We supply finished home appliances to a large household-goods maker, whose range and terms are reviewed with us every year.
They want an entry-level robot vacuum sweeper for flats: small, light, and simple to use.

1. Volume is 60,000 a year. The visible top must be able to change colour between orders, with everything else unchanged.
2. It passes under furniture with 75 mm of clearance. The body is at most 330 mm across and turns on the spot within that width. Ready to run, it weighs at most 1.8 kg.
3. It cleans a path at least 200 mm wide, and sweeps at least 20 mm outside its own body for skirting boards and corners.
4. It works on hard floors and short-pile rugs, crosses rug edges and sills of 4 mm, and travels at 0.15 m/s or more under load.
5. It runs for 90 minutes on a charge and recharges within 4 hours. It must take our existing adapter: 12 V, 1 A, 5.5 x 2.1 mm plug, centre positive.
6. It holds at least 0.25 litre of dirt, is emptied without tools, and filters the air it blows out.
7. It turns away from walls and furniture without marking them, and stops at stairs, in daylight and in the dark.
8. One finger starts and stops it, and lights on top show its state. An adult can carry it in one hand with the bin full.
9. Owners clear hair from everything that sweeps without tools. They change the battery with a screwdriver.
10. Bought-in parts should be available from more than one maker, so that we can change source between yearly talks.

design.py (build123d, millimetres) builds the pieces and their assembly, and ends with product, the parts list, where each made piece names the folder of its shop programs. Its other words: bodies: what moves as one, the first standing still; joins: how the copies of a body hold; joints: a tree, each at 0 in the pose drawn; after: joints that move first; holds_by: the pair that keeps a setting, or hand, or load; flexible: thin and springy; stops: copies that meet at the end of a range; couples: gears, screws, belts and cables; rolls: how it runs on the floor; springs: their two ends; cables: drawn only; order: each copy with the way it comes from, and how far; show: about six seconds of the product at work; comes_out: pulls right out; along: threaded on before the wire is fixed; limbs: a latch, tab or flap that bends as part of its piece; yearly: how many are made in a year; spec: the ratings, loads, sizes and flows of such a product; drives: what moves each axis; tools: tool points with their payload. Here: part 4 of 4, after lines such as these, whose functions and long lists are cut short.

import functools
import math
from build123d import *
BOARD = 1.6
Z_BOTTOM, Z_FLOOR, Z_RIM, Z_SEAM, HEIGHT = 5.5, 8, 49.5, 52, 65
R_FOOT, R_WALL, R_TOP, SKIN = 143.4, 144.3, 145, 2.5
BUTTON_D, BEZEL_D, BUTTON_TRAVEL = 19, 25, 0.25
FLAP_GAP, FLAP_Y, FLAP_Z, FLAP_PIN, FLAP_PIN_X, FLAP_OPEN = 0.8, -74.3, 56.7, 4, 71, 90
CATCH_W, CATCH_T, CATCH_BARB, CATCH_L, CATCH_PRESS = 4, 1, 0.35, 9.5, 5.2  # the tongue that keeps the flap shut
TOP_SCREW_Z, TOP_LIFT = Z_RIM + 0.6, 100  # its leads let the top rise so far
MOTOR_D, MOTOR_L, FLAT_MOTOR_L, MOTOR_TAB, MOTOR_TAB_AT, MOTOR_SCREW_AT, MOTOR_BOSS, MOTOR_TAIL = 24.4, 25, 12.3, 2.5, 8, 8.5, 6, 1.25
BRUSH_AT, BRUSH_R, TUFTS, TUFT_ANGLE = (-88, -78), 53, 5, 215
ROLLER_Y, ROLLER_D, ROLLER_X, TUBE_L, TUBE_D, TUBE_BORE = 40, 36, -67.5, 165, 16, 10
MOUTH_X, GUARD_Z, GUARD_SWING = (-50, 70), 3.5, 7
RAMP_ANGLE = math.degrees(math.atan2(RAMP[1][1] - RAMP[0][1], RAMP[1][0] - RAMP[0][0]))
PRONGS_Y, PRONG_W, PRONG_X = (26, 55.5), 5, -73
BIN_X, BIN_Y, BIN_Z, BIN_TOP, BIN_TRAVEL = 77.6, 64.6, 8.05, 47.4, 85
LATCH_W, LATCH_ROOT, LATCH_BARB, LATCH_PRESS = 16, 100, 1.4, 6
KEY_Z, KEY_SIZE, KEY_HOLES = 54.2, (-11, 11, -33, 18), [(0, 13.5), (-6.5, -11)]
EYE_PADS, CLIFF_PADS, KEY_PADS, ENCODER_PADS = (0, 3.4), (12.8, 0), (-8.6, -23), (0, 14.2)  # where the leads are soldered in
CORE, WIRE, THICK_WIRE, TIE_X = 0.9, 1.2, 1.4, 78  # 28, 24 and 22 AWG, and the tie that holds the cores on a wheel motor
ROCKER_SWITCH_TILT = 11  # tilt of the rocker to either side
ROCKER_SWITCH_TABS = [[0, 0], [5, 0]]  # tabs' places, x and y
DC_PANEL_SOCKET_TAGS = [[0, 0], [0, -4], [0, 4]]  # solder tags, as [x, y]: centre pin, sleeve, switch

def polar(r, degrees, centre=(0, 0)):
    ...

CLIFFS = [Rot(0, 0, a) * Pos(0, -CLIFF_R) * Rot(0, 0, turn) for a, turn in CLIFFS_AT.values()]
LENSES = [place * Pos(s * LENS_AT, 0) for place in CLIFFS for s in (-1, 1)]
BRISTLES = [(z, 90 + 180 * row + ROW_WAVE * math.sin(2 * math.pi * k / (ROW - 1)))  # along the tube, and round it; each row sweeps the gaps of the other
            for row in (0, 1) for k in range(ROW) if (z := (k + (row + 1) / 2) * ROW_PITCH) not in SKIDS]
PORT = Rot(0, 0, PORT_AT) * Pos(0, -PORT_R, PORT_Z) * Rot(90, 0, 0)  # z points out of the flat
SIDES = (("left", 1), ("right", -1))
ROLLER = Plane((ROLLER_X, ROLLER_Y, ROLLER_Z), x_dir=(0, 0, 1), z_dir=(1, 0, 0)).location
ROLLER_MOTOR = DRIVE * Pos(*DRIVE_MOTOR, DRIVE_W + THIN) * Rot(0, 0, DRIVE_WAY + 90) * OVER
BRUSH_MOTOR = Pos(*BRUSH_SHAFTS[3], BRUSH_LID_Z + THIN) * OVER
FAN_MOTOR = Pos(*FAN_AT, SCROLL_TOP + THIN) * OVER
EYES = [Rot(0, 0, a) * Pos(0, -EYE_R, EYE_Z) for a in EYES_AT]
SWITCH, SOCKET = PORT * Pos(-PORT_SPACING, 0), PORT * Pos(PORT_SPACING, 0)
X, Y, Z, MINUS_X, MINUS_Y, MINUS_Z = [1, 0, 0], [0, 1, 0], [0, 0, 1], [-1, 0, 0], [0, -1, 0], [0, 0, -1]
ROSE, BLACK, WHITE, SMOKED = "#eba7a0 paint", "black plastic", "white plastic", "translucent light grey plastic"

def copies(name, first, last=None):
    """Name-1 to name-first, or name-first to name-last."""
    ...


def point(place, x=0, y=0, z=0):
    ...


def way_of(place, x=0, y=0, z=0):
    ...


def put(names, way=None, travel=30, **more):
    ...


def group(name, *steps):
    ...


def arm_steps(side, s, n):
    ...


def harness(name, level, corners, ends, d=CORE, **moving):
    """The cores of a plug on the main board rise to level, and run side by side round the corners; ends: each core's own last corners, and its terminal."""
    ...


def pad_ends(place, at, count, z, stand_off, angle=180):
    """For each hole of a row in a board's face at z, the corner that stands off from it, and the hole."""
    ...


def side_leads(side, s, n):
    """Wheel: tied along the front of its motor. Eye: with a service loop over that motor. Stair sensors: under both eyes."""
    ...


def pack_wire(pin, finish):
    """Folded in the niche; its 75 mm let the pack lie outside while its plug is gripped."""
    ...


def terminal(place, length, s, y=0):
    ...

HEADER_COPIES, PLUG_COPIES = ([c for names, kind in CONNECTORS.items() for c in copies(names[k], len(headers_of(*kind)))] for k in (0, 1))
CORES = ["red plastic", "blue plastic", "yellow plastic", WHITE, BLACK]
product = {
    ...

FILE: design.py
    # Rails. Charge: 12 V 1 A from the adapter, through the socket to the step-down charger on the main board, 1 A into the pack; it lights the button's lamps.
    # Its red core is soldered to the socket's centre pin and its black one to the sleeve; the switch tag, which the plug opens, stays free.
    # Pack: 7.4 V, 1.7 A running; 5.9 A with all five motors stalled, as its 0.15 ohm then takes 0.9 V. It passes its protection, two 3 A contacts and two wires a pole,
    # a 6.3 A fuse and a MOSFET whose gate the main switch works, and which cuts all drives. Logic: 3.3 V 0.1 A from a regulator, fed by pack or adapter.
    # Wheel motors (0.7 A stalled) and their Hall encoders, which report a stall: a TB6612 double bridge and the controller's inputs, by five cores each.
    # Fan (2.8 A stalled), roller (2 A) and side brush (0.32 A): a MOSFET, a diode and a shunt each, by a red and a black wire; the controller switches a jammed one off.
    # Obstacle and stair sensors (four cores each): the controller pulses their lamps, and takes each receiver's dark reading from its lit one.
    # The start and stop button with its lamps (five cores): the controller's pins.
    "cables": [
        *[core for n, (side, s) in enumerate(SIDES) for core in side_leads(side, s, n)],
        *harness("front eye", 46.3, [(0, -111.5, 46.3), (34, -111.5, 46.3), (34, -120.3, 46.3), (-30, -120.3, 46.3), (-30, -120.3, 36.8), (0, -116, 36.8)], pad_ends(EYES[0], EYE_PADS, 4, 0, -3.2)),
        *harness("button", 45.5, [(-41, 5, 45.5), (-20, 5, 45.5), (-20, -39, 45.5), (-20, -39, 59.3), (-20, -23, 59.3)], pad_ends(Location(), KEY_PADS, 5, KEY_Z + BOARD, 3.5, -90)),
        *[pack_wire(pin, finish) for pin, finish in enumerate((BLACK, BLACK, WHITE, CORES[0], CORES[0]), -2)],
        *harness("side brush", 45.6, [], [[(x, y, 45.6), terminal(BRUSH_MOTOR, FLAT_MOTOR_L, s, -1.2)] for x, y, s in ((-73.5, -93.5, -1), (-57.5, -95.5, 1))], WIRE),
        *harness("fan", 48.5, [(9, -43, 48.5), (17, -40, 46.5), (26, -40, 46.5), (26, -40, 56.1)], [[terminal(FAN_MOTOR, MOTOR_L, s, 1.2)] for s in (1, -1)], THICK_WIRE),
        *harness("roller", 48.5, [(-2.5, -44, 48.5), (-9, -30, 40), (-55, -5, 40), (-78, 16, 46), (-104, 30.5, 46)],
                 [[(-113.2, 31.2, 46), terminal(ROLLER_MOTOR, MOTOR_L, -1)], [(-120, 30, 46), (-120, 53, 40), terminal(ROLLER_MOTOR, MOTOR_L, 1)]], THICK_WIRE),
        *harness("switch", 47.6, [(42, -42, 47.6), (53, -15, 47.6), (68, 18, 44), (94, 50, 44)], [[point(SWITCH, x, y, -15) for y in (12, 1.4)] for x, _ in ROCKER_SWITCH_TABS], WIRE),
        *harness("charge", 45.6, [(47, -43, 45.6), (57, -15, 41), (62, 20, 41), (88, 56, 41), (86, 68, 41)],
                 [[point(SOCKET, *tag, z) for z in (back, -18.5)] for tag, back in zip(DC_PANEL_SOCKET_TAGS[:2], (-24.5, -28.5))], WIRE),
    ],
    "order": [
        *[step for n, (side, s) in enumerate(SIDES, 1) for step in arm_steps(side, s, n)],
        group("caster", put("Caster fork-1"), put("Caster wheel-1", MINUS_Z, 15), put("Caster axle-1", X, 24)),
        group("brush drive", put("Brush lid-1"), put(["Brush motor-1", "Brush motor shaft-1"], Z, 12), put(copies("Motor screw", 5, 6), MINUS_Z, 12), put("Brush pinion-1", MINUS_Z, 10)),
        group("roller cover", put("Drive cover-1"), put(["Roller motor-1", "Roller motor shaft-1"], MINUS_X, 22), put(copies("Motor screw", 7, 8), X, 12), put("Motor pinion-3", X, 10)),
        group("roller drive", put("Drive case-1"), put(["Roller gear-1", "Drive pin-1"], MINUS_X, 16), put("Cluster gear-7", MINUS_X, 14), put("@roller cover", MINUS_X, 12), put(copies("Drive screw", 3), MINUS_X, 15)),
        group("fan drive", put("Scroll cover-1"), put(["Fan motor-1", "Fan motor shaft-1"], Z, 12), put(copies("Motor screw", 9, 10), MINUS_Z, 12), put("Impeller-1", MINUS_Z, 10)),
        group("fan", put("Scroll-1"), put("Fan seal-1", MINUS_Z, 6), put("@fan drive", Z, 35), put(copies("Scroll screw", 3), Z, 35)),
        group("main board", put("Main board-1"), put(HEADER_COPIES, Z, 8), put("Battery socket-1", MINUS_Z, 8)),
        group("button board", put("Button board-1"), put(["Key switch-1", "Key plunger-1"], Z, 8)),
        group("cover", put("Top cover-1"), put("Light guide-1", MINUS_Z, 16)),
        group("top", put("Deck-1"), put(copies("Obstacle board", 3), MINUS_Z, 10), put(copies("Obstacle screw", 6), MINUS_Z, 12), put("@button board", Z, 10), put(copies("Button board screw", 2), Z, 14),
              put("Flap-1", Z, 10), put("Button-1", Z, 8), put("@cover", Z, 18), put(copies("Top screw", 6), MINUS_Z, 22)),
        group("end piece", put("End piece-1"), put("Roller bush-1", MINUS_X, 10)),
        group("roller", put("Roller tube-1"), *[put(f"Roller tuft-{n}", way_of(ROLLER, *polar(1, angle)), 15) for n, (_, angle) in enumerate(BRISTLES, 1)],
              put("Drive cap-1", MINUS_X, 12), put("Idle cap-1", X, 12), put("Roller pin-1", X, 12), put("@end piece", X, 10)),
        group("guard", put("Guard-1"), put("Lip-1", [0, *[round(v, 4) for v in polar(-1, RAMP_ANGLE)]], 14)),
        group("side brush", put(copies("Side tuft", TUFTS)), put("Brush hub-1", Z, 15)),  # the hub is moulded on
        group("filter", put("Filter tray-1"), put("Screen-1", Z, 22), put("Filter-1", Z, 22), put("Bin lid-1", Z, 18)),
        group("bin", put("Bin-1"), put("@filter", Z, 24), put("Port seal-1", MINUS_Y, 6)),
        put("Chassis-1"),
        put(["Main switch-1", "Rocker-1"], way_of(PORT, z=1), 24), put(["Charge socket-1", "Socket contacts-1"], way_of(PORT, z=1), 26), put("Socket nut-1", path=[way_of(PORT, z=-17.5), [0, 0, 35]]),
        put("@caster", MINUS_Z, 28), put("Caster washer-1", Z), put("Caster screw-1", Z, 35),
        put(copies("Cliff lens", len(LENSES)), Z, 48), put(copies("Cliff board", len(CLIFFS)), Z, 42), put(copies("Cliff screw", len(CLIFFS)), Z, 45),
        put("Counterweight-1", Z, 35), put(copies("Counterweight screw", 2), Z, 40), put("Side weight-1", Z, 40), put(copies("Side weight screw", 2), Z, 45),
        put("@left module", Z, 55), put("@right module", Z, 55), put(copies("Arm spring", 2), Z, 16), put(["Left housing-1", "Right housing-1"], Z, 50), put(copies("Housing screw", 6), Z, 50),
        put("Brush bush-1", Z, 50), put(["Felt washer-1", "Gear pin-5", "Gear pin-6"], Z, 50), put("Brush gear-1", Z, 52), put("Cluster gear-5", Z, 48), put("Cluster gear-6", Z, 44), put("@brush drive", Z, 42), put(copies("Brush lid screw", 3), Z, 40),
        put("@roller drive", Z, 50), put(copies("Foot screw", 2), Z, 50), put("@fan", Z, 45), put(copies("Fan screw", 3), Z, 50),
        put("@main board", Z), put(copies("Board screw", 4), Z, 35), put(PLUG_COPIES, Z, 25),  # the four leads of the top are long enough to plug in while it is held TOP_LIFT above
        put(["Front window-1", *copies("Side window", 2)], Z, 25), put("@top", Z, TOP_LIFT), put(copies("Shell screw", 6), MINUS_Z, 52),
        put("Battery pad-1", MINUS_Z), put(["Battery plug-1", "Battery-1"], MINUS_Z), put("Battery hatch-1", MINUS_Z, 14), put(copies("Hatch screw", 2), MINUS_Z, 22),
        put("@roller", path=[[4.3, 0, 0], [0, 0, -40]]),
        put("@guard", turn={"at": [PRONG_X, ROLLER_Y, Z_FLOOR - 1], "axis": Y, "angle": GUARD_SWING}, path=[[3, 0, -0.4], [0, 0, -25]]),
        put("@side brush", MINUS_Z, 16), put("@bin", Y, BIN_TRAVEL),
    ],
    "show": [
        {"move": {"main switch": 2 * ROCKER_SWITCH_TILT}, "seconds": 0.3}, {"move": {"button": BUTTON_TRAVEL}, "seconds": 0.3}, {"move": {"button": 0}, "light": True, "seconds": 0.3},
        {"move": {"roll": 450, "side brush": 1440, "roller": 4320, "fan": 9000}, "seconds": 2.6, "steady": True},
        {"move": {"roll": 300, "caster": 180, "side brush": 1800, "roller": 5400, "fan": 11520}, "seconds": 1},
        {"move": {"flap catch": CATCH_PRESS}, "seconds": 0.2}, {"move": {"flap": FLAP_OPEN, "bin latch": LATCH_PRESS}, "seconds": 0.9}, {"move": {"bin": BIN_TRAVEL - 15}, "seconds": 1.1},
    ],
    "spec": {"size": [2 * R_TOP, None, HEIGHT], "grams": 1610, "volts": 7.4, "watts": 12.8, "run_hours": 1.5},
}
